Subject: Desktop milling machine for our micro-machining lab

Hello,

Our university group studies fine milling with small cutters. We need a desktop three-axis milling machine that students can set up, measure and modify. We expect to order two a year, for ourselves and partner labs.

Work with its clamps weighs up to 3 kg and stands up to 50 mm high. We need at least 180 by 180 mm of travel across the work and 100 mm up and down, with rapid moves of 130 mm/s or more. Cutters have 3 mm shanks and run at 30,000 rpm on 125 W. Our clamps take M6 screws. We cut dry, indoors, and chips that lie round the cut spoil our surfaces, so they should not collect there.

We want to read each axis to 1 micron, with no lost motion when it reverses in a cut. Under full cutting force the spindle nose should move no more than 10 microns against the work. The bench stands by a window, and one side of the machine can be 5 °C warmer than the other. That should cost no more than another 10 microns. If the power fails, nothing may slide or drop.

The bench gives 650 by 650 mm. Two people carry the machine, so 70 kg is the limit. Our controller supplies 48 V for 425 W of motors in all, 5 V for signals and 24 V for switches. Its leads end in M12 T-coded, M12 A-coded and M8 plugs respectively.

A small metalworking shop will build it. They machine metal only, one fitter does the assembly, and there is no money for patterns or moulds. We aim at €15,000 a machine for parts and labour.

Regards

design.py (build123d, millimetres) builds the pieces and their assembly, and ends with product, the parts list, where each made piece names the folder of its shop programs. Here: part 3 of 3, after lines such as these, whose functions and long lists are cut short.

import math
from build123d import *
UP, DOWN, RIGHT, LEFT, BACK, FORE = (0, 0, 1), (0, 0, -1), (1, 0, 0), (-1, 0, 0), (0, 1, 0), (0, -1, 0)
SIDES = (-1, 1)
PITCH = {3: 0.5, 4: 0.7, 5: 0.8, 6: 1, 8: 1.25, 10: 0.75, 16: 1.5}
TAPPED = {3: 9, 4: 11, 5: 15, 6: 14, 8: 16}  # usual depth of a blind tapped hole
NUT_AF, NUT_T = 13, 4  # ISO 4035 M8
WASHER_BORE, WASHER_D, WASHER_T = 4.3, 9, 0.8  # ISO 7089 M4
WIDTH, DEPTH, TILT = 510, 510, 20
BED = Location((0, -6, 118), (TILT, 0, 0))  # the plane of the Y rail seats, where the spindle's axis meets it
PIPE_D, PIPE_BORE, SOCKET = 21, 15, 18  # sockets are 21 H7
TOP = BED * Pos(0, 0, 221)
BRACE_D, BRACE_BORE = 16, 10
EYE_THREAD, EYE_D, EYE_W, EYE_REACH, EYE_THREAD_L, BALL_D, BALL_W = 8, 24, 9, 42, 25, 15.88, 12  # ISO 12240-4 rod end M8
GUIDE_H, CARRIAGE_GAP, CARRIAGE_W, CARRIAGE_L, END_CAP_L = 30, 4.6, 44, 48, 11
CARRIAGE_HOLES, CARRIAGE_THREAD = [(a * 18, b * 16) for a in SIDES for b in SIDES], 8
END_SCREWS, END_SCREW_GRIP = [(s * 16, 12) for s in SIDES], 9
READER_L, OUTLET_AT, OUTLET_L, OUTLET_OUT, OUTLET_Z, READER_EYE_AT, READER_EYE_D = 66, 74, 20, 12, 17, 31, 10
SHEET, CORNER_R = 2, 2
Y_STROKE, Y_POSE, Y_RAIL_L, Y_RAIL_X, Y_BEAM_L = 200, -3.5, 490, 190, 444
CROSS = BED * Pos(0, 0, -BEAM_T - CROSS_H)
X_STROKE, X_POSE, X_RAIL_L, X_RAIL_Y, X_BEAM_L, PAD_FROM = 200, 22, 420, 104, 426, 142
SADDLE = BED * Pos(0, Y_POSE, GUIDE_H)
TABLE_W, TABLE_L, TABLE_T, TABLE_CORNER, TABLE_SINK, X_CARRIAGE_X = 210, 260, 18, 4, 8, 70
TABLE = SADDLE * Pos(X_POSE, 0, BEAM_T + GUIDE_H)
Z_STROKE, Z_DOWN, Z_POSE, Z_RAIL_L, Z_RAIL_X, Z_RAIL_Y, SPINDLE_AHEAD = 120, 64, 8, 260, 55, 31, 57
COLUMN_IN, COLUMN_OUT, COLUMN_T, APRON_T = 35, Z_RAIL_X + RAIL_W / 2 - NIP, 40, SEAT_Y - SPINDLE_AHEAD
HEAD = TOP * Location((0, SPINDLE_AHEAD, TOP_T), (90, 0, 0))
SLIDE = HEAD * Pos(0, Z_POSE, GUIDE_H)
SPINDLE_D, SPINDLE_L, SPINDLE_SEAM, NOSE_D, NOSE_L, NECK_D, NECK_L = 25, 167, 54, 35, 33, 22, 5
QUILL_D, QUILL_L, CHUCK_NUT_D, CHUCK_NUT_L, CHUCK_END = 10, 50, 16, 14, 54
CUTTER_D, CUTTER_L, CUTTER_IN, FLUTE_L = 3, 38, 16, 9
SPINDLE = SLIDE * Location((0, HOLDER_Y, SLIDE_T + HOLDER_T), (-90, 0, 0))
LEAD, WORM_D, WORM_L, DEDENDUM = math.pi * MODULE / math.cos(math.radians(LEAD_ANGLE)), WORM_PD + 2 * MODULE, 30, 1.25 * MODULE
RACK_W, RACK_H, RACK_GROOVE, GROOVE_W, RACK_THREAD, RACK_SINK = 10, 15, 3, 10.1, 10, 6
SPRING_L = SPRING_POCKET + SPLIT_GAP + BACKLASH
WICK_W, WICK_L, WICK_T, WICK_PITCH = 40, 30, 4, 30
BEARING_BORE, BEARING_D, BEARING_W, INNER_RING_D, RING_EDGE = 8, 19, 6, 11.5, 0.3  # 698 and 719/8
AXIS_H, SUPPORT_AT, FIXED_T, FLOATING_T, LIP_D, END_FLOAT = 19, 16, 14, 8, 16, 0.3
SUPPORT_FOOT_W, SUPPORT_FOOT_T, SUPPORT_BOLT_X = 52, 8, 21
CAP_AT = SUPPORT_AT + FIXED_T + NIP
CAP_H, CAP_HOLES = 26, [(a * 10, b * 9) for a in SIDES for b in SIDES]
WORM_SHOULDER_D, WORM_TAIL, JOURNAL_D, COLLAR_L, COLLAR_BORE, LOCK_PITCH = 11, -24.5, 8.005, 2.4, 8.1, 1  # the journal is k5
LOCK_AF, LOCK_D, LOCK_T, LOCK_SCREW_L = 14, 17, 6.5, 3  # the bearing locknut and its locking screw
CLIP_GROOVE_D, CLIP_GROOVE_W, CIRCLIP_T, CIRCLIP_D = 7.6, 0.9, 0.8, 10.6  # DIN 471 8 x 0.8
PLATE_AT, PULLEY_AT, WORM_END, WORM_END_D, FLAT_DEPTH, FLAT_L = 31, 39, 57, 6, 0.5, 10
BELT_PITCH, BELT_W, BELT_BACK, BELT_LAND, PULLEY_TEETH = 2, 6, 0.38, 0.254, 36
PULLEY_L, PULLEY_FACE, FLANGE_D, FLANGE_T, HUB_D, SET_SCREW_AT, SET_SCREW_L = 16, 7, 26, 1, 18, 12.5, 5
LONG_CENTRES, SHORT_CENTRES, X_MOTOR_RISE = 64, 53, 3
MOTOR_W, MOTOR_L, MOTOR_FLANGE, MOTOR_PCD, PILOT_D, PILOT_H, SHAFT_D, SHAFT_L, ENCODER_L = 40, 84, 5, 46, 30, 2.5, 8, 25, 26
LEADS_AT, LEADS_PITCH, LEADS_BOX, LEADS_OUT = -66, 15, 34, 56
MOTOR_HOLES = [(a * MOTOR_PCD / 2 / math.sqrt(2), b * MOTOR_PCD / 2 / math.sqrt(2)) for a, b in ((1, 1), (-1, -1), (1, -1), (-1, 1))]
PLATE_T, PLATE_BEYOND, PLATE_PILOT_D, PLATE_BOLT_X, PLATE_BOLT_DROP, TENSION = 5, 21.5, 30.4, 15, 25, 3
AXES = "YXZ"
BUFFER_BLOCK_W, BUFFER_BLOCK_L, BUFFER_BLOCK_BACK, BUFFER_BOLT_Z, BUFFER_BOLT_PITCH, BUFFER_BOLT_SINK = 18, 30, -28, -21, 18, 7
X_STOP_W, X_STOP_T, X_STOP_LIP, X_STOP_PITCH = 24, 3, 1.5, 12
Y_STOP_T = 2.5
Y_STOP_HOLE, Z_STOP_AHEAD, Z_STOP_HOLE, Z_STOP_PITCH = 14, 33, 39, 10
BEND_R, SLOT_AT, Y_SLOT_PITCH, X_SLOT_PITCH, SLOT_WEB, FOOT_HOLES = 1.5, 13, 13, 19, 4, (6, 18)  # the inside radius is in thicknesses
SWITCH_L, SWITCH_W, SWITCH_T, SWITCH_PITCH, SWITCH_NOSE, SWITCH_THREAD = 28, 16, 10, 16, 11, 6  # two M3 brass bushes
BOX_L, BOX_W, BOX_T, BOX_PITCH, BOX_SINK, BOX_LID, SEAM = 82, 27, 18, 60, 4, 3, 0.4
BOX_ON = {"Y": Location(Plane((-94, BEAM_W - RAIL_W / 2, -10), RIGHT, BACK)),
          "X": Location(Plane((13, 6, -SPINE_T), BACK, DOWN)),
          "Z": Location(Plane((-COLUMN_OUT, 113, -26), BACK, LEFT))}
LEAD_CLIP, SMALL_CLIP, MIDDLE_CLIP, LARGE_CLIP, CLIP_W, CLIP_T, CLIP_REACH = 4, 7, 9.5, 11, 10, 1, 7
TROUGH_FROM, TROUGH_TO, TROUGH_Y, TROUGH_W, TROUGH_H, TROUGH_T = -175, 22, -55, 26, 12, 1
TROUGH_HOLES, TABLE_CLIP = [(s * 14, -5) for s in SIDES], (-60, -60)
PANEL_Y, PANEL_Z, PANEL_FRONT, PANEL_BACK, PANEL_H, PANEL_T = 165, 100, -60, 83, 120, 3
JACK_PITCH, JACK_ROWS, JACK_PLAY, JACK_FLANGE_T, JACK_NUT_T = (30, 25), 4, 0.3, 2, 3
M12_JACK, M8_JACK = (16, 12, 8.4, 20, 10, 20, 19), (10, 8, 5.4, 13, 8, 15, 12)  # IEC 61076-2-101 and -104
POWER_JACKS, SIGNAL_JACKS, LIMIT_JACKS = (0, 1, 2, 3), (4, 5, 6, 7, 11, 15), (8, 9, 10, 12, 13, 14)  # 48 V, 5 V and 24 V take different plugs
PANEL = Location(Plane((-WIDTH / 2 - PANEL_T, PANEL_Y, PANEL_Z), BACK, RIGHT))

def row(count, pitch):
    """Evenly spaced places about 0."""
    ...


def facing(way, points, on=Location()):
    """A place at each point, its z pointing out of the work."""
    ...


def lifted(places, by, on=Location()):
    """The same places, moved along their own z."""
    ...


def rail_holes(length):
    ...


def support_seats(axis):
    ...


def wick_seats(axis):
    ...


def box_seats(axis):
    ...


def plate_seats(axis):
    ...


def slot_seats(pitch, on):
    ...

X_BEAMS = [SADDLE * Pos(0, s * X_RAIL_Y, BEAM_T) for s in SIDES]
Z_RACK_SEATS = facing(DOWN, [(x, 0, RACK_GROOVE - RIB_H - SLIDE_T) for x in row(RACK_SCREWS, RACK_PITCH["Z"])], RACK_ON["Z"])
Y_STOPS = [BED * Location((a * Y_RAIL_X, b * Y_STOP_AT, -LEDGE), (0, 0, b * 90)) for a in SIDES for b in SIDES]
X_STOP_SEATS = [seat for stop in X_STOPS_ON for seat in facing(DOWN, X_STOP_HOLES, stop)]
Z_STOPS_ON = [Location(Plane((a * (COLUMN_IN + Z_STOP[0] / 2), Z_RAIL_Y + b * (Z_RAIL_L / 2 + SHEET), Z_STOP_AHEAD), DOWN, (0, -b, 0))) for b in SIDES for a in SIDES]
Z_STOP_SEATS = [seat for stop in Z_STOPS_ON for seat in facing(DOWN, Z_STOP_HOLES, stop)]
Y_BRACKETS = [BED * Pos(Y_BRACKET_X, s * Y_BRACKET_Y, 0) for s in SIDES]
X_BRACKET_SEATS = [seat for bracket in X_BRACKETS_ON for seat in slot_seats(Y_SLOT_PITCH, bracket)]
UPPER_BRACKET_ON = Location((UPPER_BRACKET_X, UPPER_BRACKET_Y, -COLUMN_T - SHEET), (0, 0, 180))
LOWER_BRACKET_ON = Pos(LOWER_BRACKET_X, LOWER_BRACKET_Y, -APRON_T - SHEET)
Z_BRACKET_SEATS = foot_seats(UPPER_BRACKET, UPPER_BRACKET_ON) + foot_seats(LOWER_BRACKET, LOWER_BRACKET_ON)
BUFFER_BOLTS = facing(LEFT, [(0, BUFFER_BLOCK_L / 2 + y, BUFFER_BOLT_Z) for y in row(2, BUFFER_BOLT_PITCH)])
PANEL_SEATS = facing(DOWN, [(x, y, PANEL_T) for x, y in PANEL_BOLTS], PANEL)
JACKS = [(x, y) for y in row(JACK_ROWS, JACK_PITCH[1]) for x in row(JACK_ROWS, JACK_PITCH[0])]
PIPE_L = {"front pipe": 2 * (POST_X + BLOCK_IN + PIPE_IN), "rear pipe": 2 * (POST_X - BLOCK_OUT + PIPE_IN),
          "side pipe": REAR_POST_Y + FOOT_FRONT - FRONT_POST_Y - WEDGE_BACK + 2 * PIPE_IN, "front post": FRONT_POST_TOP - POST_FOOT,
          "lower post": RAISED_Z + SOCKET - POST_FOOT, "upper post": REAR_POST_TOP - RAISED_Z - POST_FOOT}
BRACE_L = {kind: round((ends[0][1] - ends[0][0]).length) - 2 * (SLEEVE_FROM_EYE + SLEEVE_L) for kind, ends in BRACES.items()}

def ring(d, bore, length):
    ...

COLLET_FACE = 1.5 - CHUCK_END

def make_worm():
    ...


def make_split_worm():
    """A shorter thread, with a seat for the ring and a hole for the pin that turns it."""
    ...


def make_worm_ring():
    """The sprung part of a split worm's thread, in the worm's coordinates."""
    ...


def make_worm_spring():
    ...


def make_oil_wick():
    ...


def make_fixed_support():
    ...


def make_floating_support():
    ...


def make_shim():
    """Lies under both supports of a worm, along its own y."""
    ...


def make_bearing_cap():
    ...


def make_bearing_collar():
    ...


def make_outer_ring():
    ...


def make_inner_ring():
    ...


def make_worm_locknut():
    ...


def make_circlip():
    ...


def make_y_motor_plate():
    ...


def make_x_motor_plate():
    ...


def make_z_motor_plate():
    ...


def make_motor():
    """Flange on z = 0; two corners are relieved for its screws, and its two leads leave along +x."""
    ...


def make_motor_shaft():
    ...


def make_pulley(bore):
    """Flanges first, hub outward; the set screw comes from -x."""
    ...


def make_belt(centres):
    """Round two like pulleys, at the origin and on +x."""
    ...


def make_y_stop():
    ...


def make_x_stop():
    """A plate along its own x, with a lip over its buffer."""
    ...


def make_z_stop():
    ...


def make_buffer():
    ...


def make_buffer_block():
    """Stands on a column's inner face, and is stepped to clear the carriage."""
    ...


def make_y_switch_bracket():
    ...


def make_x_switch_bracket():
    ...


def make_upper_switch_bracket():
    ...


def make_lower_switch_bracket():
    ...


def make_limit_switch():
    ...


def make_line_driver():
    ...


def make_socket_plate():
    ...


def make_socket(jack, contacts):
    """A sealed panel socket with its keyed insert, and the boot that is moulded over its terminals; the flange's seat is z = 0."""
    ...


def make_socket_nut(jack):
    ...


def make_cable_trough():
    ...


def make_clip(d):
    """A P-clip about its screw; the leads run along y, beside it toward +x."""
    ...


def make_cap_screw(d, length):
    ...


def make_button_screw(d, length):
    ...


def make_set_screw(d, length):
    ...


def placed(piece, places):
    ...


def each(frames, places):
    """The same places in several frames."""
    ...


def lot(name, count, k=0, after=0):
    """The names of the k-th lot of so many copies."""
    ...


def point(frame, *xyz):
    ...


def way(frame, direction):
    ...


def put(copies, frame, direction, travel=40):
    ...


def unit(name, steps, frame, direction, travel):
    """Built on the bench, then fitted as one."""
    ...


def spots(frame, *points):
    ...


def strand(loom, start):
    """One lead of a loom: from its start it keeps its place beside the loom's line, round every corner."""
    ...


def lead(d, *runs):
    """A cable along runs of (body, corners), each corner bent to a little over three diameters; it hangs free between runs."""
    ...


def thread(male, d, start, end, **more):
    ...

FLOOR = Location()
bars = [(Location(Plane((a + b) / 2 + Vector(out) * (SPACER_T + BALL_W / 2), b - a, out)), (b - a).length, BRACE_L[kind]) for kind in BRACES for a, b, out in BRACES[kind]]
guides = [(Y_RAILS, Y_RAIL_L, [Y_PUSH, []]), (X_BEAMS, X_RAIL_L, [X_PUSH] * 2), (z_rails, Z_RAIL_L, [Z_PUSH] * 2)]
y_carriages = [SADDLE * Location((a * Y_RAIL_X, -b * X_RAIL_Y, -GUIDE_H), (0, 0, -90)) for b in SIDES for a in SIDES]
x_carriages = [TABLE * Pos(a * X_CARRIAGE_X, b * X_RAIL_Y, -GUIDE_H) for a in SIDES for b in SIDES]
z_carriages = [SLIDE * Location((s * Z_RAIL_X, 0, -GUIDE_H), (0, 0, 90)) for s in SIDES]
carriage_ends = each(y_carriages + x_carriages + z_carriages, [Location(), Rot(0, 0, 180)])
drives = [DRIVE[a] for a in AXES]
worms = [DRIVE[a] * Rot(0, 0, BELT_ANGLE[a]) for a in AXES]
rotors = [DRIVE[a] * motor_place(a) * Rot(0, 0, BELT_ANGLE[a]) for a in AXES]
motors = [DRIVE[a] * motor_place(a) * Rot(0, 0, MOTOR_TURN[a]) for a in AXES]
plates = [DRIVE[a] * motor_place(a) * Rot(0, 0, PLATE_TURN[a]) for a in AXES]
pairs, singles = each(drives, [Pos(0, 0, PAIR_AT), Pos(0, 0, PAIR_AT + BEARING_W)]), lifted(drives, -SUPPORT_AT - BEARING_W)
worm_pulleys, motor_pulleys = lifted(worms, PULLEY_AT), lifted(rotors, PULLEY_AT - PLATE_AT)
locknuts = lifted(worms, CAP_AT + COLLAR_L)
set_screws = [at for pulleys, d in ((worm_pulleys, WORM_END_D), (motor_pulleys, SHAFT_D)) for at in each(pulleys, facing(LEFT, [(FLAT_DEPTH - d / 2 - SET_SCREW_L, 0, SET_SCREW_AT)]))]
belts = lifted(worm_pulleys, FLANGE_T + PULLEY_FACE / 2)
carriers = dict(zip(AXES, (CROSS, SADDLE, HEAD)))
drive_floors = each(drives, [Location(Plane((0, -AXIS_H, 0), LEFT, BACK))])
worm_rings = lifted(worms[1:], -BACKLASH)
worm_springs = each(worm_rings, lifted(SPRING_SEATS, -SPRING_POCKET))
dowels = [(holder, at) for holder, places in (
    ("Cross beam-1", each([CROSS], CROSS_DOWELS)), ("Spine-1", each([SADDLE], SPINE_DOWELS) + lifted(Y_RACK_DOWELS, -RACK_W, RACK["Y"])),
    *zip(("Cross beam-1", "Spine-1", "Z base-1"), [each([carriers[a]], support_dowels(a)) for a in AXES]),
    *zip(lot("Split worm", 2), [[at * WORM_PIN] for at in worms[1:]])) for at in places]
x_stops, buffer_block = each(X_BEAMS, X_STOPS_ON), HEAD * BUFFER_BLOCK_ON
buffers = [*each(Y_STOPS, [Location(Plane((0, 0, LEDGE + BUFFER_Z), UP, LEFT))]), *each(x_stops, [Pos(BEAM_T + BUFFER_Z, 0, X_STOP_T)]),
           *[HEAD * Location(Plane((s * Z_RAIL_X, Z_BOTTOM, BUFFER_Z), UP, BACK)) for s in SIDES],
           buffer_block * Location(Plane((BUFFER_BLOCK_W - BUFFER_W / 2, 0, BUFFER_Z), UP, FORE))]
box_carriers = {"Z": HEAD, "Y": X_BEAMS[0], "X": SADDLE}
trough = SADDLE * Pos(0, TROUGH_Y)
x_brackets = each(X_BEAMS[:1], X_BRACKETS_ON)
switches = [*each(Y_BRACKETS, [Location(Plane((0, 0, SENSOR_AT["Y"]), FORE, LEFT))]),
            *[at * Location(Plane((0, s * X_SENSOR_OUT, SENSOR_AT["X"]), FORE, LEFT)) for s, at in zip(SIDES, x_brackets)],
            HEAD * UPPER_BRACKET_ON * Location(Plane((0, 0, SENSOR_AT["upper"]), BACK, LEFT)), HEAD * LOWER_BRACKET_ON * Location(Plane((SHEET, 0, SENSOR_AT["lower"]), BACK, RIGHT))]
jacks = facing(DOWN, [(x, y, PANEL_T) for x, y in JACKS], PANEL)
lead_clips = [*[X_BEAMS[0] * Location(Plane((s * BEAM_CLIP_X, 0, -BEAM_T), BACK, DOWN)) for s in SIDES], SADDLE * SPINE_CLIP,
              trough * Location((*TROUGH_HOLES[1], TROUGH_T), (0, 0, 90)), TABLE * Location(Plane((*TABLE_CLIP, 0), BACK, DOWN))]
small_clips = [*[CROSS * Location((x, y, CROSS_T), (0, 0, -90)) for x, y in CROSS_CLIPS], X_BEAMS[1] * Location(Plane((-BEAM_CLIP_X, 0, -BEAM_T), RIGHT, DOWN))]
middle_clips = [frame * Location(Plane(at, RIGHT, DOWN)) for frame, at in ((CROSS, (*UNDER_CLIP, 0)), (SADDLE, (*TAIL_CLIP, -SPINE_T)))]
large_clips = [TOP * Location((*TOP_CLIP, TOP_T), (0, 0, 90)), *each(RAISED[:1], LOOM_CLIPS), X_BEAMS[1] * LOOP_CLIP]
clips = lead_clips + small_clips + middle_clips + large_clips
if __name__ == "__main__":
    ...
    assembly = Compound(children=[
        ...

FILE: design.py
        *placed(make_cap_screw(4, 20), lifted(Z_RACK_SEATS, -RACK_SINK, SLIDE)),  # Z rack screw
        worms[0] * make_worm(),  # Worm-1
        *placed(make_split_worm(), worms[1:]),  # Split worm
        *placed(make_worm_ring(), worm_rings),  # Worm ring
        *placed(make_worm_spring(), worm_springs),  # Worm spring
        *placed(make_oil_wick(), drive_floors),  # Oil wick
        *placed(make_button_screw(4, 10), [at for a in AXES for at in lifted(wick_seats(a), WICK_T, carriers[a])]),  # Wick screw
        *placed(make_shim(), drive_floors),  # Shim
        *placed(make_fixed_support(), lifted(drives, SUPPORT_AT)),  # Fixed support
        *placed(make_floating_support(), lifted(drives, -SUPPORT_AT - FLOATING_T)),  # Floating support
        *placed(make_cap_screw(4, 16), [at for a in AXES for at in lifted(support_seats(a), SUPPORT_FOOT_T, carriers[a])]),  # Support screw
        *placed(make_outer_ring(), pairs),  # Fixed bearing outer ring
        *placed(make_inner_ring(), pairs),  # Fixed bearing inner ring
        *placed(make_outer_ring(), singles),  # Floating bearing outer ring
        *placed(make_inner_ring(), singles),  # Floating bearing inner ring
        *placed(make_circlip(), lifted(singles, -CIRCLIP_T)),  # Circlip
        *placed(make_bearing_cap(), lifted(drives, CAP_AT)),  # Bearing cap
        *placed(make_button_screw(3, 8), each(drives, [Pos(x, y, CAP_AT + SHEET) for x, y in CAP_HOLES])),  # Bearing cap screw
        *placed(make_bearing_collar(), lifted(worms, CAP_AT)),  # Bearing collar
        *placed(make_worm_locknut(), locknuts),  # Worm locknut
        *placed(make_set_screw(3, LOCK_SCREW_L), each(locknuts, facing(LEFT, [(-LOCK_AF / 2, 0, LOCK_T / 2)]))),  # Locking screw
        plates[0] * make_y_motor_plate(),  # Y motor plate-1
        plates[1] * make_x_motor_plate(),  # X motor plate-1
        plates[2] * make_z_motor_plate(),  # Z motor plate-1
        *placed(ring(WASHER_D, WASHER_BORE, WASHER_T), [at for a in AXES for at in lifted(plate_seats(a), PLATE_T, carriers[a])]),  # Motor plate washer
        *placed(make_button_screw(4, 12), [at for a in AXES for at in lifted(plate_seats(a), PLATE_T + WASHER_T, carriers[a])]),  # Motor plate screw
        *placed(make_motor(), motors),  # Motor
        *placed(make_motor_shaft(), rotors),  # Motor shaft
        *placed(make_cap_screw(4, 10), each(motors, facing(DOWN, [(x, y, -MOTOR_FLANGE) for x, y in MOTOR_HOLES[:2]]))),  # Motor screw
        *placed(make_pulley(WORM_END_D), worm_pulleys),  # Worm pulley
        *placed(make_pulley(SHAFT_D), motor_pulleys),  # Motor pulley
        *placed(make_set_screw(4, SET_SCREW_L), set_screws),  # Set screw
        belts[0] * make_belt(SHORT_CENTRES),  # Short belt-1
        *placed(make_belt(LONG_CENTRES), belts[1:]),  # Long belt

        *placed(make_y_stop(), Y_STOPS),  # Y stop
        *placed(make_button_screw(5, 10), each(Y_STOPS, [Pos(Y_STOP_HOLE, 0, Y_STOP_T)])),  # Y stop screw
        *placed(make_x_stop(), x_stops),  # X stop
        *placed(make_button_screw(4, 10), lifted(each(X_BEAMS, X_STOP_SEATS), X_STOP_T)),  # X stop screw
        *placed(make_z_stop(), each([HEAD], Z_STOPS_ON)),  # Z stop
        *placed(make_button_screw(3, 8), lifted(Z_STOP_SEATS, SHEET, HEAD)),  # Z stop screw
        buffer_block * make_buffer_block(),  # Buffer block-1
        *placed(make_cap_screw(6, 35), lifted(BUFFER_BOLTS, COLUMN_OUT - COLUMN_IN - BUFFER_BOLT_SINK, buffer_block)),  # Buffer block screw
        *placed(make_buffer(), buffers),  # Buffer
        *placed(make_y_switch_bracket(), Y_BRACKETS),  # Y switch bracket
        *placed(make_x_switch_bracket(), x_brackets),  # X switch bracket
        HEAD * UPPER_BRACKET_ON * make_upper_switch_bracket(),  # Upper switch bracket-1
        HEAD * LOWER_BRACKET_ON * make_lower_switch_bracket(),  # Lower switch bracket-1
        *placed(make_button_screw(3, 8), lifted(each(Y_BRACKETS, slot_seats(Y_SLOT_PITCH, FLOOR)) + each(X_BEAMS[:1], X_BRACKET_SEATS) + each([HEAD], Z_BRACKET_SEATS), SHEET)),  # Bracket screw
        *placed(make_limit_switch(), switches),  # Limit sensor
        *placed(make_button_screw(3, 6), each(switches, facing(DOWN, [(x, 0, -SHEET) for x in row(2, SWITCH_PITCH)]))),  # Sensor screw
        *placed(make_line_driver(), [frame * BOX_ON[a] for a, frame in box_carriers.items()]),  # Line driver
        *placed(make_cap_screw(3, 20), [at for a, frame in box_carriers.items() for at in lifted(box_seats(a), BOX_T - BOX_SINK, frame)]),  # Line driver screw
        PANEL * make_socket_plate(),  # Socket plate-1
        *placed(make_button_screw(4, 10), lifted(PANEL_SEATS, PANEL_T)),  # Socket plate screw
        *placed(make_socket(M12_JACK, 4), [jacks[k] for k in POWER_JACKS]),  # Power socket
        *placed(make_socket(M12_JACK, 8), [jacks[k] for k in SIGNAL_JACKS]),  # Signal socket
        *placed(make_socket(M8_JACK, 3), [jacks[k] for k in LIMIT_JACKS]),  # Limit socket
        *placed(make_socket_nut(M12_JACK), lifted([jacks[k] for k in POWER_JACKS + SIGNAL_JACKS], PANEL_T)),  # Socket nut
        *placed(make_socket_nut(M8_JACK), lifted([jacks[k] for k in LIMIT_JACKS], PANEL_T)),  # Limit socket nut
        trough * make_cable_trough(),  # Cable trough-1
        trough * Pos(*TROUGH_HOLES[0], TROUGH_T) * make_button_screw(4, 8),  # Trough screw-1
        *placed(make_clip(LEAD_CLIP), lead_clips),  # Lead clip
        *placed(make_clip(SMALL_CLIP), small_clips),  # Small clip
        *placed(make_clip(MIDDLE_CLIP), middle_clips),  # Middle clip
        *placed(make_clip(LARGE_CLIP), large_clips),  # Large clip

        *placed(make_button_screw(4, 10), lifted(clips, 2 * CLIP_T)),  # Clip screw
    ])

    # ------------------------------------------------------------ pieces
    def made(material, finish, *names):
        return {name: {"folder": name.lower().replace(" ", "_").replace("-", "_"), "material": material, "finish": finish} for name in names}

    def bought(name, material, finish, grams, **more):
        return {"bought": name, "material": material, "finish": finish, "grams": grams, **more}

    GUIDE = "profile rail and carriage size 20 with integrated magnetic scale, 0.2 micron, 5 V, 17.8 kN, rail cut to length"
    SERVO = "brushless servo motor 48 V 100 W, 0.32 N m, 3000 rpm, 40 mm flange, with encoder"
    MOTOR_SPINDLE = "brushless motor spindle 48 V 125 W, 30000 rpm, 25 mm body, ER 8 nose"
    ANGULAR = "angular contact ball bearing 719/8, 8 x 19 x 6, sealed"
    BLUE, CFRP_DENSITY = "#3c78b8 paint", 1.55
    screws = {"ISO4762 M8x35": ["Anchor screw"], "ISO7380 M8x30": ["Brace screw"], "ISO7380 M8x35": ["Long brace screw"], "ISO4762 M6x16": ["Y beam screw"],
              "ISO4762 M6x35": ["Z base screw", "Buffer block screw"], "ISO4762 M5x20": ["Rail screw", "Spine screw"], "ISO4762 M5x16": ["Saddle screw", "Table screw", "Clamp screw"],
              "ISO4762 M5x10": ["Slide screw"], "ISO7380 M5x10": ["Y stop screw"], "ISO4762 M4x20": ["Z rack screw"], "ISO4762 M4x16": ["Holder screw", "Rack screw", "Support screw"],
              "ISO4762 M4x10": ["Motor screw"], "ISO4762 M4x6": ["Dog screw"], "ISO7380 M4x12": ["Motor plate screw"], "ISO7380 M4x8": ["Trough screw"],
              "ISO7380 M4x10": ["Push plate screw", "Clip screw", "X stop screw", "Socket plate screw", "Wick screw"], "ISO4762 M3x20": ["Line driver screw"], "ISO7380 M3x6": ["Sensor screw"],
              "ISO7380 M3x8": ["Bearing cap screw", "Z stop screw", "Bracket screw"], "ISO7380 M3x16": ["End cap screw"], "ISO4026 M4x5": ["Set screw"], "ISO7089 M4": ["Motor plate washer"],
              "ISO4035 M8": ["Right-hand locknut"], "ISO4026 M3x3": ["Locking screw"], "BEARING 698": ["Floating bearing outer ring", "Floating bearing inner ring"]}
    pieces = {
        **made("steel C45", "zinc steel", "Left wedge", "Right wedge", "Left foot", "Right foot", "Left raised block", "Right raised block", "Anchor", "Left Y beam", "Right Y beam", "Cross beam", "X beam"),
        **made("free-cutting steel 11SMnPb30", "#0c640c paint", "Right-hand sleeve", "Left-hand sleeve"),
        **made("stainless steel 303", "stainless steel", "Eye spacer", "Bearing collar"),
        **made("aluminium 6061-T6", "#c86464 paint", "Top plate"),
        **made("aluminium 6061-T6", "#1e1e1e paint", "Z base", "Buffer block"),
        **made("aluminium 6061-T6", BLUE, "Z slide", "Spindle holder", "Clamp cap"),
        **made("aluminium 6061-T6", "aluminium", "Spine", "Fixed support", "Floating support", "Y motor plate", "X motor plate", "Z motor plate", "Socket plate"),
        **made("steel C45", "blackened steel", "Table", "X stop"),
        **made("alloy steel 42CrMo4", "ground steel", "Worm", "Split worm", "Worm ring"),  # the journals are ground; the hardened flanks are only polished
        **made("phosphor bronze", "phosphor bronze", "Y rack", "X rack", "Z rack"),
        **made("stainless spring steel 301", "stainless steel", "Push plate", "Bearing cap", "Shim"),
        **made("spring steel", "spring steel", "Worm spring"),
        **made("felt", "#d8d0b8 plastic", "Oil wick"),
        **made("rubber NBR", "black rubber", "Buffer"),
        **made("galvanised steel DX51D", "zinc steel", "Cable trough"),
        # Stops and brackets are shaped soft, then hardened and tempered to 44 HRC
        **made("steel C45", "zinc steel", "Y stop", "Z stop", "Y switch bracket", "X switch bracket", "Upper switch bracket", "Lower switch bracket"),
        **{name: {"bought": size} for size, names in screws.items() for name in names},
        **{f"{a} rail": bought(GUIDE, "bearing steel", BLUE, round(2.2 * length)) for a, (_, length, _) in zip(AXES, guides)},
        "Carriage": bought(GUIDE, "bearing steel", "ground steel", 280, threads=[thread(False, 5, (x, y, GUIDE_H), (x, y, GUIDE_H - CARRIAGE_THREAD)) for x, y in CARRIAGE_HOLES]
                           + [thread(False, 3, (s * CARRIAGE_L / 2, y, z), (s * (CARRIAGE_L / 2 - TAPPED[3]), y, z)) for s in SIDES for y, z in END_SCREWS]),
        "End cap": bought(GUIDE, "acetal (POM)", "#b80c0c plastic", 10),
        "Y reading head": bought(GUIDE, "aluminium", "#e0e0e0 paint", 150),
        "Reading head": bought(GUIDE, "aluminium", "#e0e0e0 paint", 150),
        "Left-hand locknut": bought("thin nut DIN 439 M8, left-hand", "zinc steel", "zinc steel", 3, threads=[thread(False, 8, (0, 0, 0), (0, 0, NUT_T), hand="left")]),
        "Spindle motor": bought(MOTOR_SPINDLE, "stainless steel", BLUE, 510),
        "Spindle shaft": bought(MOTOR_SPINDLE, "steel", BLUE, 37, threads=[thread(True, QUILL_D, (0, 0, -QUILL_L), (0, 0, -NOSE_L - NECK_L))]),
        "Collet": bought("spring collet ER 8, 3 mm", "spring steel", "ground steel", 2.5),
        "Collet nut": bought("collet nut ER 8, M10 x 0.75", "steel", BLUE, 13, threads=[thread(False, QUILL_D, (0, 0, CHUCK_NUT_L - CHUCK_END), (0, 0, COLLET_FACE))]),
        "Cutter": bought("end mill 3 x 38, two flutes", "high-speed steel", "ground steel", 2),
        "Dowel": bought("hardened dowel pin 4 m6 x 12, steel, ISO 8734", "hardened steel, 60 HRC", "ground steel", 1.2),
        "Fixed bearing outer ring": bought(ANGULAR, "bearing steel", "ground steel", 5),
        "Fixed bearing inner ring": bought(ANGULAR, "bearing steel", "ground steel", 2.5),
        "Worm locknut": bought("bearing locknut M8 x 1, 14 square x 6.5, tapped M3 for its locking screw", "steel", "blackened steel", 7,
                               threads=[thread(False, 8, (0, 0, 0), (0, 0, LOCK_T), pitch=LOCK_PITCH), thread(False, 3, (-LOCK_AF / 2, 0, LOCK_T / 2), (-BEARING_BORE / 2, 0, LOCK_T / 2))]),
        "Circlip": bought("shaft circlip DIN 471 8 x 0.8, groove 7.6 x 0.9", "spring steel", "blackened steel", 0.2, flexible=True),
        "Motor": bought(SERVO, "aluminium", "#383838 paint", 430),
        "Motor shaft": bought(SERVO, "steel", "ground steel", 26),
        "Limit sensor": bought("inductive proximity sensor 28 x 16 x 10, 4 mm range, 24 V, normally closed, with M3 brass bushes", "PBT", "black plastic", 10,
                               threads=[thread(False, 3, (x, 0, 0), (x, 0, SWITCH_THREAD)) for x in row(2, SWITCH_PITCH)]),
        "Line driver": bought("scale interpolator and line driver, 5 V, RS-422", "aluminium", "#e0e0e0 paint", 70),
    }
    # The tube maker cuts the carbon fibre pipes to length and grinds their ends
    tubes = [(name, PIPE_D, PIPE_BORE, length) for name, length in PIPE_L.items()] + [(f"{kind} brace pipe", BRACE_D, BRACE_BORE, length) for kind, length in BRACE_L.items()]
    for name, d, bore, length in tubes:
        pieces[name.capitalize()] = bought(f"carbon fibre (CFRP) tube {d} x {bore}, 120 GPa, cut to {length:g}", "carbon fibre (CFRP)", "black plastic", round(CFRP_DENSITY * math.pi / 4 * (d ** 2 - bore ** 2) * length / 1000))
    for name, kind, jack, grams in (("Power", "M12, T-coded, 4 pins, 63 V, 12 A", M12_JACK, 22), ("Signal", "M12, A-coded, 8 pins, 30 V, 2 A", M12_JACK, 21), ("Limit", "M8, 3 pins, 60 V, 4 A", M8_JACK, 7)):
        pieces[f"{name} socket"] = bought(f"panel socket {kind}, IP67, rear-fitted, moulded onto its lead", "brass", "nickel", grams, threads=[thread(True, jack[0], (0, 0, jack[4]), (0, 0, 0))])
    for name, jack, grams in (("Socket nut", M12_JACK, 2.8), ("Limit socket nut", M8_JACK, 1.2)):
        pieces[name] = bought(f"panel nut M{jack[0]} x {PITCH[jack[0]]}, {jack[-1]} across flats", "brass", "nickel", grams, threads=[thread(False, jack[0], (0, 0, 0), (0, 0, JACK_NUT_T))])
    for name in ("Anchor screw", "Brace screw", "Long brace screw"):
        pieces[name]["finish"] = "zinc steel"
    for hand in ("right", "left"):
        name = f"rod end bearing ISO 12240-4 series K, bore 8, male M8, {hand}-hand"
        pieces[f"{hand.title()}-hand rod end"] = bought(name, "zinc steel", "zinc steel", 22, threads=[thread(True, 8, (EYE_REACH, 0, 0), (EYE_REACH - EYE_THREAD_L, 0, 0), hand=hand)])
        pieces[f"{hand.title()}-hand rod end ball"] = bought(name, "bearing steel", "chrome", 10)
    for name, bore in (("Worm pulley", WORM_END_D), ("Motor pulley", SHAFT_D)):
        pieces[name] = bought(f"timing pulley GT2, 36 teeth, 6 mm belt, bore {bore}", "aluminium 6061", "aluminium", 13, threads=[thread(False, 4, (-bore / 2, 0, SET_SCREW_AT), (-HUB_D / 2, 0, SET_SCREW_AT))])
    for name, d in (("Lead clip", LEAD_CLIP), ("Small clip", SMALL_CLIP), ("Middle clip", MIDDLE_CLIP), ("Large clip", LARGE_CLIP)):
        pieces[name] = bought(f"cable P-clip for {d} mm, M4, nylon", "PA6", "black plastic", d / 12)
    for name, centres in (("Short belt", SHORT_CENTRES), ("Long belt", LONG_CENTRES)):
        pieces[name] = bought(f"timing belt round-tooth 2 mm, 6 wide, endless, {2 * centres + PULLEY_TEETH * BELT_PITCH} long", "rubber", "black rubber", 1.5, flexible=True)

    # ------------------------------------------------------------ order of assembly
    def copies_in(steps):
        return [name for step in steps for name in (copies_in(step["steps"]) if "steps" in step else step["put"]) if name[0] != "@"]

    def rail_steps(k):
        """Both rails of an axis, each pushed against its shoulder or clocked to its fellow, and screwed down."""
        rails, length, pushes = guides[k]
        screws_before, plates_before = sum(2 * len(rail_holes(g[1])) for g in guides[:k]), sum(len(stations) for g in guides[:k] for stations in g[2])
        return [step for i, (rail, stations) in enumerate(zip(rails, pushes)) for step in (
            put(f"{AXES[k]} rail-{i + 1}", rail, UP), put(lot("Push plate", len(stations), i, plates_before), rail, FORE, 10),
            put(lot("Push plate screw", 2 * len(stations), i, 2 * plates_before), rail, FORE, 15), put(lot("Rail screw", len(rail_holes(length)), i, screws_before), rail, UP)) if step["put"]]

    def carriage_steps(k, frame, ends):
        """Each carriage is run onto its rail from the nearer end."""
        # Caps and reading heads come fitted to their carriages
        parts = [("Y reading head-1", "Reading head-1", "Reading head-2")[k]] + lot("End cap", 7, k)
        steps = []
        for i, end in enumerate(ends):
            n = 4 * k + i
            as_sold = [put(names, carriage_ends[2 * n + j], RIGHT, 80) for j in (0, 1) for names in (parts[2 * i + j], lot("End cap screw", 2, 2 * n + j))]
            steps += unit(f"carriage {n + 1}", [{"put": [f"Carriage-{n + 1}"]}, *as_sold], frame, end, 280)
        return steps

    def rings(kind, n):
        return [f"{kind} bearing outer ring-{n}", f"{kind} bearing inner ring-{n}"]

    WORMS, BELTS = ["Worm-1", *lot("Split worm", 2)], ["Short belt-1", *lot("Long belt", 2)]

    def drive_steps(k):
        a, n, at = AXES[k], k + 1, drives[k]
        sprung = [put(names, at, DOWN) for names in (f"Dowel-{15 + k}", lot("Worm spring", 2, k - 1), f"Worm ring-{k}")] if k else []
        worm_unit = [{"put": [WORMS[k]]}, *sprung, put(rings("Floating", n), at, DOWN), put(f"Circlip-{n}", at, DOWN), put(f"Fixed support-{n}", at, UP, 60),
                     put(rings("Fixed", 2 * n - 1), at, UP, 60), put(rings("Fixed", 2 * n), at, UP, 60), put(f"Bearing cap-{n}", at, UP), put(lot("Bearing cap screw", 4, k), at, UP),
                     put(f"Bearing collar-{n}", at, UP), put(f"Worm locknut-{n}", at, UP), put(f"Locking screw-{n}", worms[k], LEFT),
                     put(f"Floating support-{n}", at, DOWN)]
        motor_unit = [{"put": [f"{a} motor plate-1"]}, put([f"Motor-{n}", f"Motor shaft-{n}"], at, DOWN), put(lot("Motor screw", 2, k), at, DOWN, 100)]
        # The endless belt is laid round both pulleys, and the three go onto the shafts together while the motor plate is slack
        belt_set = [{"put": [f"Worm pulley-{n}", f"Motor pulley-{n}"]}, {"put": [BELTS[k]], "in_place": "wound"}]
        return [*unit(f"{a} motor unit", motor_unit, at, {"Y": FORE, "X": BACK, "Z": UP}[a], 120), put(lot("Motor plate washer", 2, k), at, UP), put(lot("Motor plate screw", 2, k), at, UP),
                put(lot("Dowel", 2, k, 9), at, BACK), put(f"Oil wick-{n}", at, BACK), put(lot("Wick screw", 2, k), at, BACK),
                put(f"Shim-{n}", at, BACK), *unit(f"{a} worm unit", worm_unit, at, BACK, 70), put(lot("Support screw", 4, k), at, BACK),
                *unit(f"{a} belt set", belt_set, at, UP, 30), put([f"Set screw-{n}", f"Set screw-{n + 3}"], worms[k], LEFT, 15)]

    def switch_steps(k, bracket, frame, out):
        steps = [{"put": [bracket]}, put(f"Limit sensor-{k + 1}", switches[k], UP), put(lot("Sensor screw", 2, k), switches[k], DOWN)]
        return [*unit(f"limit {k + 1}", steps, frame, out, 30), put(lot("Bracket screw", 2, k), frame, UP if k < 4 else DOWN, 20)]

    def brace_steps(k, pipe_name):
        n, at = k + 1, bars[k][0]
        steps = [{"put": [f"Right-hand rod end-{n}", f"Right-hand rod end ball-{n}"]}, *[put(name, at, RIGHT) for name in (
            f"Right-hand locknut-{n}", f"Right-hand sleeve-{n}", pipe_name, f"Left-hand sleeve-{n}", f"Left-hand locknut-{n}", [f"Left-hand rod end-{n}", f"Left-hand rod end ball-{n}"])]]
        bolts = lot("Brace screw", 10) + lot("Long brace screw", 4)
        return [put(lot("Eye spacer", 14)[k::7], at, UP), *unit(f"brace {n}", steps, at, UP, 40), put(bolts[k::7], at, UP)]

    def clip_steps(*numbers):
        names = lot("Lead clip", 5) + lot("Small clip", 3) + lot("Middle clip", 2) + lot("Large clip", 4)
        return [put(name, clips[n - 1], UP) for n in numbers for name in (names[n - 1], f"Clip screw-{n}")]

    def stop_steps(stop, k, frame, out):
        return unit(f"stop {k + 1}", [{"put": [stop]}, put(f"Buffer-{k + 1}", buffers[k], UP)], frame, out, 60)

    def box_steps(k, frame, out):
        return [put(f"Line driver-{k + 1}", frame, out), put(lot("Line driver screw", 2, k), frame, out)]

    def side_steps(n, side):
        return [{"put": [f"{side} wedge-1"]}, put(f"Side pipe-{n}", FLOOR, BACK), put(f"{side} foot-1", FLOOR, BACK)]

    BRACE_PIPES = lot("Front brace pipe", 2) + ["Diagonal brace pipe-1"] + lot("Side brace pipe", 2) + lot("Rear brace pipe", 2)
    # The bed, with its raised blocks and held flat on a surface plate, is the bonding jig: it is screwed to the wedges while the base's adhesive is still wet
    bed_steps = [{"put": ["Cross beam-1"]}, put(lot("Dowel", 4), BED, UP), put(["Left Y beam-1", "Right Y beam-1"], BED, UP), put(lot("Y beam screw", 4), BED, UP),
                 put(["Left raised block-1", "Right raised block-1"], BED, DOWN), put(lot("Y beam screw", 2, 3), BED, UP), *clip_steps(6, 7, 9, 12, 13), *drive_steps(0)]
    y_carriage_steps = carriage_steps(0, BED, (BACK, BACK, FORE, FORE))
    x_carriage_steps = carriage_steps(1, BED, (LEFT, LEFT, RIGHT, RIGHT))
    z_carriage_steps = carriage_steps(2, HEAD, (BACK, BACK))
    # The rear X beam's screws are tightened last, with a dial gauge on a front carriage showing its rail parallel within 0.02
    saddle_steps = [{"put": ["Spine-1"]}, put(lot("Dowel", 2, after=7), BED, LEFT), put("Y rack-1", BED, LEFT), put(lot("Rack screw", 6), BED, LEFT),
                    put(lot("Dowel", 3, after=4), BED, UP), put(lot("X beam", 2), BED, UP), put(lot("Spine screw", 4), BED, DOWN),
                    *box_steps(1, BED, BACK), *box_steps(2, BED, DOWN), put("Cable trough-1", BED, UP), put("Trough screw-1", BED, UP),
                    *clip_steps(1, 2, 3, 4, 8, 10, 14), *rail_steps(1), *drive_steps(1), *x_carriage_steps,
                    *[step for k in range(4) for step in (*stop_steps(f"X stop-{k + 1}", 4 + k, BED, (LEFT, RIGHT)[k % 2]), put(lot("X stop screw", 2, k), BED, (LEFT, RIGHT)[k % 2]))],
                    *switch_steps(2, "X switch bracket-1", x_brackets[0], UP), *switch_steps(3, "X switch bracket-2", x_brackets[1], UP)]
    table_steps = [{"put": ["Table-1"]}, put("X rack-1", BED, DOWN), put(lot("Rack screw", 6, 1), BED, UP), *clip_steps(5)]
    slide_steps = [{"put": ["Z slide-1"]}, put("Z rack-1", HEAD, DOWN), put(lot("Z rack screw", 6), HEAD, UP), put("Dog screw-1", HEAD, LEFT),
                   put("Spindle holder-1", HEAD, UP), put(lot("Holder screw", 2), HEAD, DOWN)]
    # The spindle is trammed in place by the slide's screws, which are reached from the front
    spindle_steps = [put(lot("Slide screw", 8), HEAD, UP), put(["Spindle motor-1", "Spindle shaft-1"], HEAD, FORE, 300), put("Clamp cap-1", HEAD, UP), put(lot("Clamp screw", 4), HEAD, UP),
                     *[put(name, HEAD, FORE, 80) for name in ("Collet-1", "Collet nut-1", "Cutter-1")]]
    head_steps = [{"put": ["Top plate-1"]}, put("Z base-1", HEAD, BACK, 120), put(lot("Z base screw", 4), HEAD, FORE, 50), *rail_steps(2), *drive_steps(2),
                  *stop_steps("Buffer block-1", 10, HEAD, UP), put(lot("Buffer block screw", 2), HEAD, LEFT, 50), *z_carriage_steps, *unit("slide", slide_steps, HEAD, UP, 60), *spindle_steps,
                  *stop_steps("Z stop-1", 8, HEAD, FORE), *stop_steps("Z stop-2", 9, HEAD, FORE), put(lot("Z stop screw", 4), HEAD, FORE),
                  put(lot("Z stop", 2, 1), HEAD, BACK), put(lot("Z stop screw", 4, 1), HEAD, BACK),
                  *switch_steps(4, "Upper switch bracket-1", HEAD, BACK), *switch_steps(5, "Lower switch bracket-1", HEAD, FORE),
                  *box_steps(0, HEAD, LEFT), *clip_steps(11)]
    panel_steps = [{"put": ["Socket plate-1"]}, put(lot("Power socket", 4) + lot("Signal socket", 6) + lot("Limit socket", 6), FLOOR, RIGHT),
                   put(lot("Socket nut", 10) + lot("Limit socket nut", 6), FLOOR, LEFT)]
    order = [*side_steps(1, "Left"), put(["Front pipe-1", "Rear pipe-1"], FLOOR, RIGHT), *unit("right side", side_steps(2, "Right"), FLOOR, RIGHT, 40),
             put(lot("Lower post", 2), FLOOR, UP), *unit("bed", bed_steps, FLOOR, UP, 120), put(lot("Y beam screw", 2, 2), BED, UP), *rail_steps(0), *y_carriage_steps,
             *[step for k in range(4) for step in stop_steps(f"Y stop-{k + 1}", k, BED, UP)], put(lot("Y stop screw", 4), BED, UP),
             *switch_steps(0, "Y switch bracket-1", BED, UP), *switch_steps(1, "Y switch bracket-2", BED, UP),
             *unit("saddle", saddle_steps, BED, UP, 100), put(lot("Saddle screw", 16), BED, UP, 60),
             *unit("table", table_steps, BED, UP, 60), put(lot("Table screw", 16), BED, UP),
             put(lot("Front post", 2) + lot("Upper post", 2), FLOOR, UP), *unit("head", head_steps, FLOOR, UP, 150),
             put("Anchor-1", FLOOR, FORE), put(lot("Anchor screw", 3), FLOOR, FORE, 50),
             *unit("sockets", panel_steps, FLOOR, LEFT, 60), put(lot("Socket plate screw", 4), FLOOR, LEFT),
             *[step for k, name in enumerate(BRACE_PIPES) for step in brace_steps(k, name)]]

    # ------------------------------------------------------------ what moves
    turning = {"spindle": ["Spindle shaft-1", "Collet-1", "Collet nut-1", "Cutter-1"]}
    for n, a in enumerate(AXES, 1):
        turning[f"{a} worm"] = [WORMS[n - 1], *[f"{name}-{n}" for name in ("Floating bearing inner ring", "Circlip", "Bearing collar", "Worm locknut", "Locking screw", "Worm pulley", "Set screw")],
                                *lot("Fixed bearing inner ring", 2, n - 1)]
        turning[f"{a} rotor"] = [f"Motor shaft-{n}", f"Motor pulley-{n}", f"Set screw-{n + 3}"]
    for k, a in enumerate("XZ"):
        turning[f"{a} worm"] += [f"Worm ring-{k + 1}", f"Dowel-{16 + k}", *lot("Worm spring", 2, k)]
    table = copies_in(table_steps + x_carriage_steps) + lot("Table screw", 16)
    bodies = {"frame": ["Left wedge-1"],
              "saddle": [name for name in copies_in(saddle_steps + y_carriage_steps) + lot("Saddle screw", 16) if name not in table + turning["X worm"] + turning["X rotor"]],
              "table": table,
              "slide": [name for name in copies_in(slide_steps + spindle_steps + z_carriage_steps) if name not in turning["spindle"]],
              **turning}
    # The ranges are the controller's; a buffer lies 3 beyond each end, and with the lower Z buffers squeezed the cutter still clears the table
    joints = [{"name": "Y", "type": "slide", "on": "frame", "moves": "saddle", "at": point(SADDLE, Y_RAIL_X, 0, 0), "axis": way(BED, BACK), "range": [s * Y_STROKE / 2 - Y_POSE for s in SIDES]},
              {"name": "X", "type": "slide", "on": "saddle", "moves": "table", "at": point(TABLE, 0, -X_RAIL_Y, 0), "axis": list(RIGHT), "range": [s * X_STROKE / 2 - X_POSE for s in SIDES]},
              {"name": "Z", "type": "slide", "on": "frame", "moves": "slide", "at": point(SLIDE, Z_RAIL_X, 0, 0), "axis": way(BED, UP), "range": [-Z_DOWN, Z_STROKE - Z_DOWN]},
              {"name": "spindle", "type": "hinge", "on": "slide", "moves": "spindle", "at": point(SPINDLE, 0, 0, -NOSE_L / 2), "axis": way(BED, DOWN)}]
    couples, feeds = [], []
    for k, a in enumerate(AXES):
        n, on = k + 1, "saddle" if a == "X" else "frame"
        joints += [{"name": f"{a} {part}", "type": "hinge", "on": on, "moves": f"{a} {part}", "at": list(at.position), "axis": way(at, UP)} for part, at in (("worm", worms[k]), ("rotor", rotors[k]))]
        couples += [{"follows": f"{a} worm", "drive": a, "ratio": (360 if a == "X" else -360) / LEAD, "between": [WORMS[k], f"{a} rack-1"]},
                    {"follows": f"{a} rotor", "drive": f"{a} worm", "between": [f"Motor pulley-{n}", f"Worm pulley-{n}"], "belt": BELTS[k]}]
        # 0.32 N m (0.95 peak) through a 1:1 belt and an oiled worm of 3.14 mm lead at 30 % efficiency, less the drag of the preload.
        # Full speed is for rapid moves, a second or so each; at a cutting feed of 20 mm/s a mesh makes 10 W of heat at most.
        # There is no brake: at rest the worm's friction is more than twice what would turn it back
        feeds.append({"joint": a, "by": [f"Motor-{n}", f"Motor shaft-{n}"], "rated": 140, "peak": 400, "speed": 155})

    joins = [["Collet-1", "Cutter-1", "clamp"]]  # closed by its nut and cone, not by a cross screw
    for n, side in enumerate(("Left", "Right"), 1):
        sockets = {f"{side} wedge-1": ["Front pipe-1", f"Side pipe-{n}", f"Front post-{n}"], f"{side} foot-1": ["Rear pipe-1", f"Side pipe-{n}", f"Lower post-{n}"],
                   f"{side} raised block-1": [f"Lower post-{n}", f"Upper post-{n}"], "Top plate-1": [f"Front post-{n}", f"Upper post-{n}"]}
        joins += [[name, holder, "glue"] for holder, names in sockets.items() for name in names]
    joins += [[f"{hand}-hand sleeve-{n}", name, "glue"] for n, name in enumerate(BRACE_PIPES, 1) for hand in ("Right", "Left")]
    joins += [[f"Floating bearing inner ring-{n}", name, "press"] for n, name in enumerate(WORMS, 1)]  # a light k5 seat; shoulder and circlip locate the ring
    joins += [[f"Dowel-{n}", holder, "press"] for n, (holder, _) in enumerate(dowels, 1)]
    joins += [[f"Buffer-{n}", stop, "glue"] for n, stop in enumerate(lot("Y stop", 4) + lot("X stop", 4) + lot("Z stop", 2) + ["Buffer block-1"], 1)]
    springs = [{"copy": f"Worm spring-{k + 1}", "from": [f"{a} worm", point(at, 0, 0, 0)], "to": [f"{a} worm", point(at, 0, 0, SPRING_L)]} for k, (a, at) in enumerate(zip("XXZZ", worm_springs))]

    # ------------------------------------------------------------ leads
    POWER, SIGNAL, SENSOR = 5, 4, 3

    def motor_lead(k, s):
        return spots(motors[k], (LEADS_OUT, s * LEADS_PITCH / 2, LEADS_AT))

    def sensor_lead(k, s):
        return spots(switches[k], (s * SWITCH_L / 2, 0, SWITCH_T / 2))

    def scale_lead(carriage, end, side):
        return spots(carriage, (OUTLET_AT + end * OUTLET_L / 2, side * (CARRIAGE_W + OUTLET_OUT) / 2, OUTLET_Z))

    def to_socket(k, reach):
        boot = PANEL_T + (M8_JACK if k in LIMIT_JACKS else M12_JACK)[5]
        return spots(PANEL, (*JACKS[k], boot + reach), (*JACKS[k], boot))

    def bed_lead(d, start, x, z, k):
        """Back through the clip under the cross beam, and along the left side."""
        return lead(d, ("frame", start + spots(CROSS, (x, -12, z), (x, 0, z), (x, x + 160, z)) + to_socket(k, 20)))

    def along_cross_beam(y, x):
        """Through its two clips; between them the lead dips in front of the beam, 8 under the X motor's leads."""
        return spots(CROSS, (140, y, 16.5), (108, y, 16.5), (90, y, 7), (-70, y, 7), (-88, y, 16.5), (x + 18, y, 16.5), (x, y, -5))

    def through_clip(k, turn, reach, *along):
        """Points on a line through a large clip, so far from its middle."""
        middle = large_clips[k] * Location((LARGE_CLIP / 2 + CLIP_REACH, 0, LARGE_CLIP / 2 + CLIP_T), (0, turn, 0))
        return spots(middle, *[(0, y, reach) for y in along])

    # From the clip behind the saddle the loom hangs in a free loop, left of the Y drive: 250 long, for a span of 210 at the most
    saddle_loom = through_clip(3, 0, 0, -6, 30) + spots(FLOOR, (-138, 115, 90), (-148, 185, 90)) + through_clip(2, 0, 0, -30, 14)

    def saddle_lead(d, start, turn, k, reach):
        beside = (LARGE_CLIP - d) / 2
        return lead(d, ("saddle", start + through_clip(3, turn, beside, -8, 5)), ("frame", strand(saddle_loom, *through_clip(3, turn, beside, 6)) + to_socket(k, reach)))

    def round_tail(x, z, y, level):
        """Through the clip under the spine's tail, and to the left above the Y drive."""
        return spots(SADDLE, (x, 103, z), (x, y, z), (x - 26, y, level), (-60, y, level))

    def under_front_beam(k, s):
        return sensor_lead(k, s) + spots(SADDLE, (s * 165, -139, 25), (s * 165, -139, -3), (s * 165, -95, -3))

    head_loom = through_clip(0, 0, 0, -25, 35) + spots(TOP, (-185, 220, 44), (-190, 225, -30)) + through_clip(1, 0, 0, -152, 10)

    def head_lead(d, runs, turn, k, reach):
        """Through the clip on the top plate, down through a window and along the left side."""
        *first, (body, start) = runs
        beside = Vector(0, (LARGE_CLIP - d) / 2, 0).rotate(Axis.X, TILT + turn)
        return lead(d, *first, (body, start + strand(head_loom, head_loom[0] + beside) + to_socket(k, reach)))

    cables = [
        bed_lead(POWER, motor_lead(0, -1) + spots(CROSS, (-132.8, -38, -29.5)), -132.8, -7.3, 0),
        bed_lead(SIGNAL, motor_lead(0, 1) + spots(CROSS, (-128.5, -38, -14.5)), -128.5, -6, 4),
        bed_lead(SENSOR, sensor_lead(0, -1) + spots(BED, (219, -204, 14), (215, -188, 3), (215, -150, 3), (212, -140, -22), (195, -120, -19), (195, -35.2, -19))
                 + along_cross_beam(-35.2, -133.3), -133.3, -3.3, 8),
        bed_lead(SENSOR, sensor_lead(1, 1) + spots(BED, (219, 190, 14), (212, 170, -22), (195, 150, -19), (195, 55, -19), (195, 35, -44), (175, -35, -44))
                 + along_cross_beam(-31.8, -130.2), -130.2, -2.8, 12),
        saddle_lead(POWER, motor_lead(1, 1) + spots(SADDLE, (38, 48.4, -51), (13, 70, -51)) + round_tail(11.8, -28, 140, -12), 60, 3, 20),
        saddle_lead(SIGNAL, motor_lead(1, -1) + spots(SADDLE, (38, 63.4, -49), (18, 82, -46)) + round_tail(14.2, -24.6, 145, -7.5), -18, 15, 20),
        # The X scale's lead rolls in its trough: 265 long between its clips, for a span of 180 at the most
        lead(SIGNAL, ("table", scale_lead(x_carriages[0], -1, 1) + spots(TABLE, (-16, -76, -13), (-46, -51, -3), (-66, -51, -3))),
             ("saddle", spots(SADDLE, (-125, -51, 4), (40, -51, 4), (40, -51, -29), (13, -51, -29), (13, -35, -29)))),
        saddle_lead(SIGNAL, spots(SADDLE, (9.2, 47, -27)) + round_tail(9.2, -24.7, 135, -12), 138, 11, 16),
        lead(SIGNAL, ("saddle", scale_lead(y_carriages[0], 1, -1) + spots(SADDLE, (-218, 8, -13), (-205, -20, 5), (-205, -75, 5), (-135, -75, 5)))),
        saddle_lead(SIGNAL, spots(SADDLE, (-53, -80, -4), (-40, -80, -4), (-40, -58, -4.5), (-81, -24, -4.5), (-81, 122.2, -4.5)), 201, 7, 18),
        saddle_lead(SENSOR, under_front_beam(2, -1) + spots(SADDLE, (-36, -95, -3), (-36, -56, -4.5), (-77.5, -22, -4.5), (-77.5, 124.2, -4.5)), 251, 14, 34),
        saddle_lead(SENSOR, under_front_beam(3, 1) + spots(SADDLE, (50, -95, -3), (31, -70, -15), (31, 72, -15), (31, 84, -23)) + round_tail(11.8, -22.5, 140, -3), 292, 13, 34),
        # The Z scale's lead hangs in a U, 130 long for a span of 80 at the most
        lead(SIGNAL, ("slide", scale_lead(z_carriages[0], -1, 1) + spots(SLIDE, (-83, 11, -13), (-81, 11, -27))), ("frame", spots(HEAD, (-80, 19, -4), (-78, 19, -18), (-78, 72, -18)))),
        head_lead(SIGNAL, [("frame", spots(HEAD, (-74, 72, -33), (-74, 40, -33), (-84, 19, -102)))], 144, 6, 22),
        head_lead(POWER, [("frame", motor_lead(2, -1) + spots(TOP, (7.5, 212, 43), (-50, 212, 43), (-75, 168, 42)))], -72, 1, 22),
        head_lead(SIGNAL, [("frame", motor_lead(2, 1) + spots(TOP, (-7.5, 203, 43), (-45, 203, 50), (-75, 168, 48)))], 0, 5, 36),
        head_lead(SENSOR, [("frame", sensor_lead(4, 1) + spots(HEAD, (-23, 122, 16), (-23, 122, -60), (-60, 20, -100)))], 192, 10, 12),
        head_lead(SENSOR, [("frame", sensor_lead(5, 1) + spots(HEAD, (-84, -52, 28), (-108, -25, 8), (-108, 4, 8), (-85, 2.5, -99.5)))], 230, 9, 20),
        # The spindle's lead arches back between the columns, 420 long to its clip for a span of 290 at the most
        head_lead(POWER, [("slide", spots(SPINDLE, (0, 0, SPINDLE_L), (0, 0, SPINDLE_L + 44), (0, 105, SPINDLE_L + 44))), ("frame", spots(TOP, (-88, 165, 100), (-88, 160, 44.5)))], 72, 2, 36),
    ]

    product = {
        "name": "Desktop three-axis milling machine with a pipe truss frame",
        "yearly": 2,
        "pieces": pieces,
        "bodies": bodies,
        "joins": joins,
        "joints": joints,
        "couples": couples,
        "springs": springs,
        "drives": feeds + [{"joint": "spindle", "by": ["Spindle motor-1", "Spindle shaft-1"], "rated": 0.04, "peak": 0.08, "speed": 180000}],
        "tools": [{"on": "Table-1", "at": point(TABLE, 0, 0, TABLE_T), "payload_kg": 3},
                  {"on": "Cutter-1", "at": point(SPINDLE, 0, 0, CUTTER_IN - CHUCK_END - CUTTER_L), "payload_kg": 0}],
        "carries": [{"on": ["Table-1"], "newtons": 30}],
        # The controller's box is left out; every lead ends at the socket plate. Its rails and channels:
        #   48 V, 40 A, through the emergency stop's safety relay: three servo stages (3 A, 9 A for a second) and the spindle's driver (3 A, 6 A peak), 33 A if all peak at once.
        #     Each has a 6.3 A slow fuse of its own and a 5 mm lead, 4 x 0.5 mm2 with three phases and earth, at a 12 A power socket: Y motor, Z motor, spindle, X motor.
        #   5 V, 5 A, with a 2 A fuse: three motor encoders, and three scales through their three line drivers, 1.5 A in all; each by a screened 4 mm lead to a counter of the FPGA.
        #   24 V, 2 A, with a 0.5 A fuse: the safety relay's coil, and six limit sensors, each by a 3 mm lead to an input that brakes its axis.
        "cables": cables,
        "order": order,
        "show": [{"move": {"Z": Z_STROKE - Z_DOWN, "X": 43, "Y": -60}, "seconds": 0.7},
                 {"move": {"Z": -52, "spindle": 1440}, "seconds": 1},
                 {"move": {"X": -87, "spindle": 2880}, "seconds": 1},
                 {"move": {"Y": 70, "spindle": 4320}, "seconds": 1},
                 {"move": {"X": 43, "spindle": 5760}, "seconds": 1},
                 {"move": {"Y": -60, "spindle": 7200}, "seconds": 1},
                 {"move": {"Z": 0}, "seconds": 0.5},
                 {"move": {"X": 0, "Y": 0}, "seconds": 0.6}],
        "spec": {"grams": 60000, "volts": 48, "watts": 425},
    }
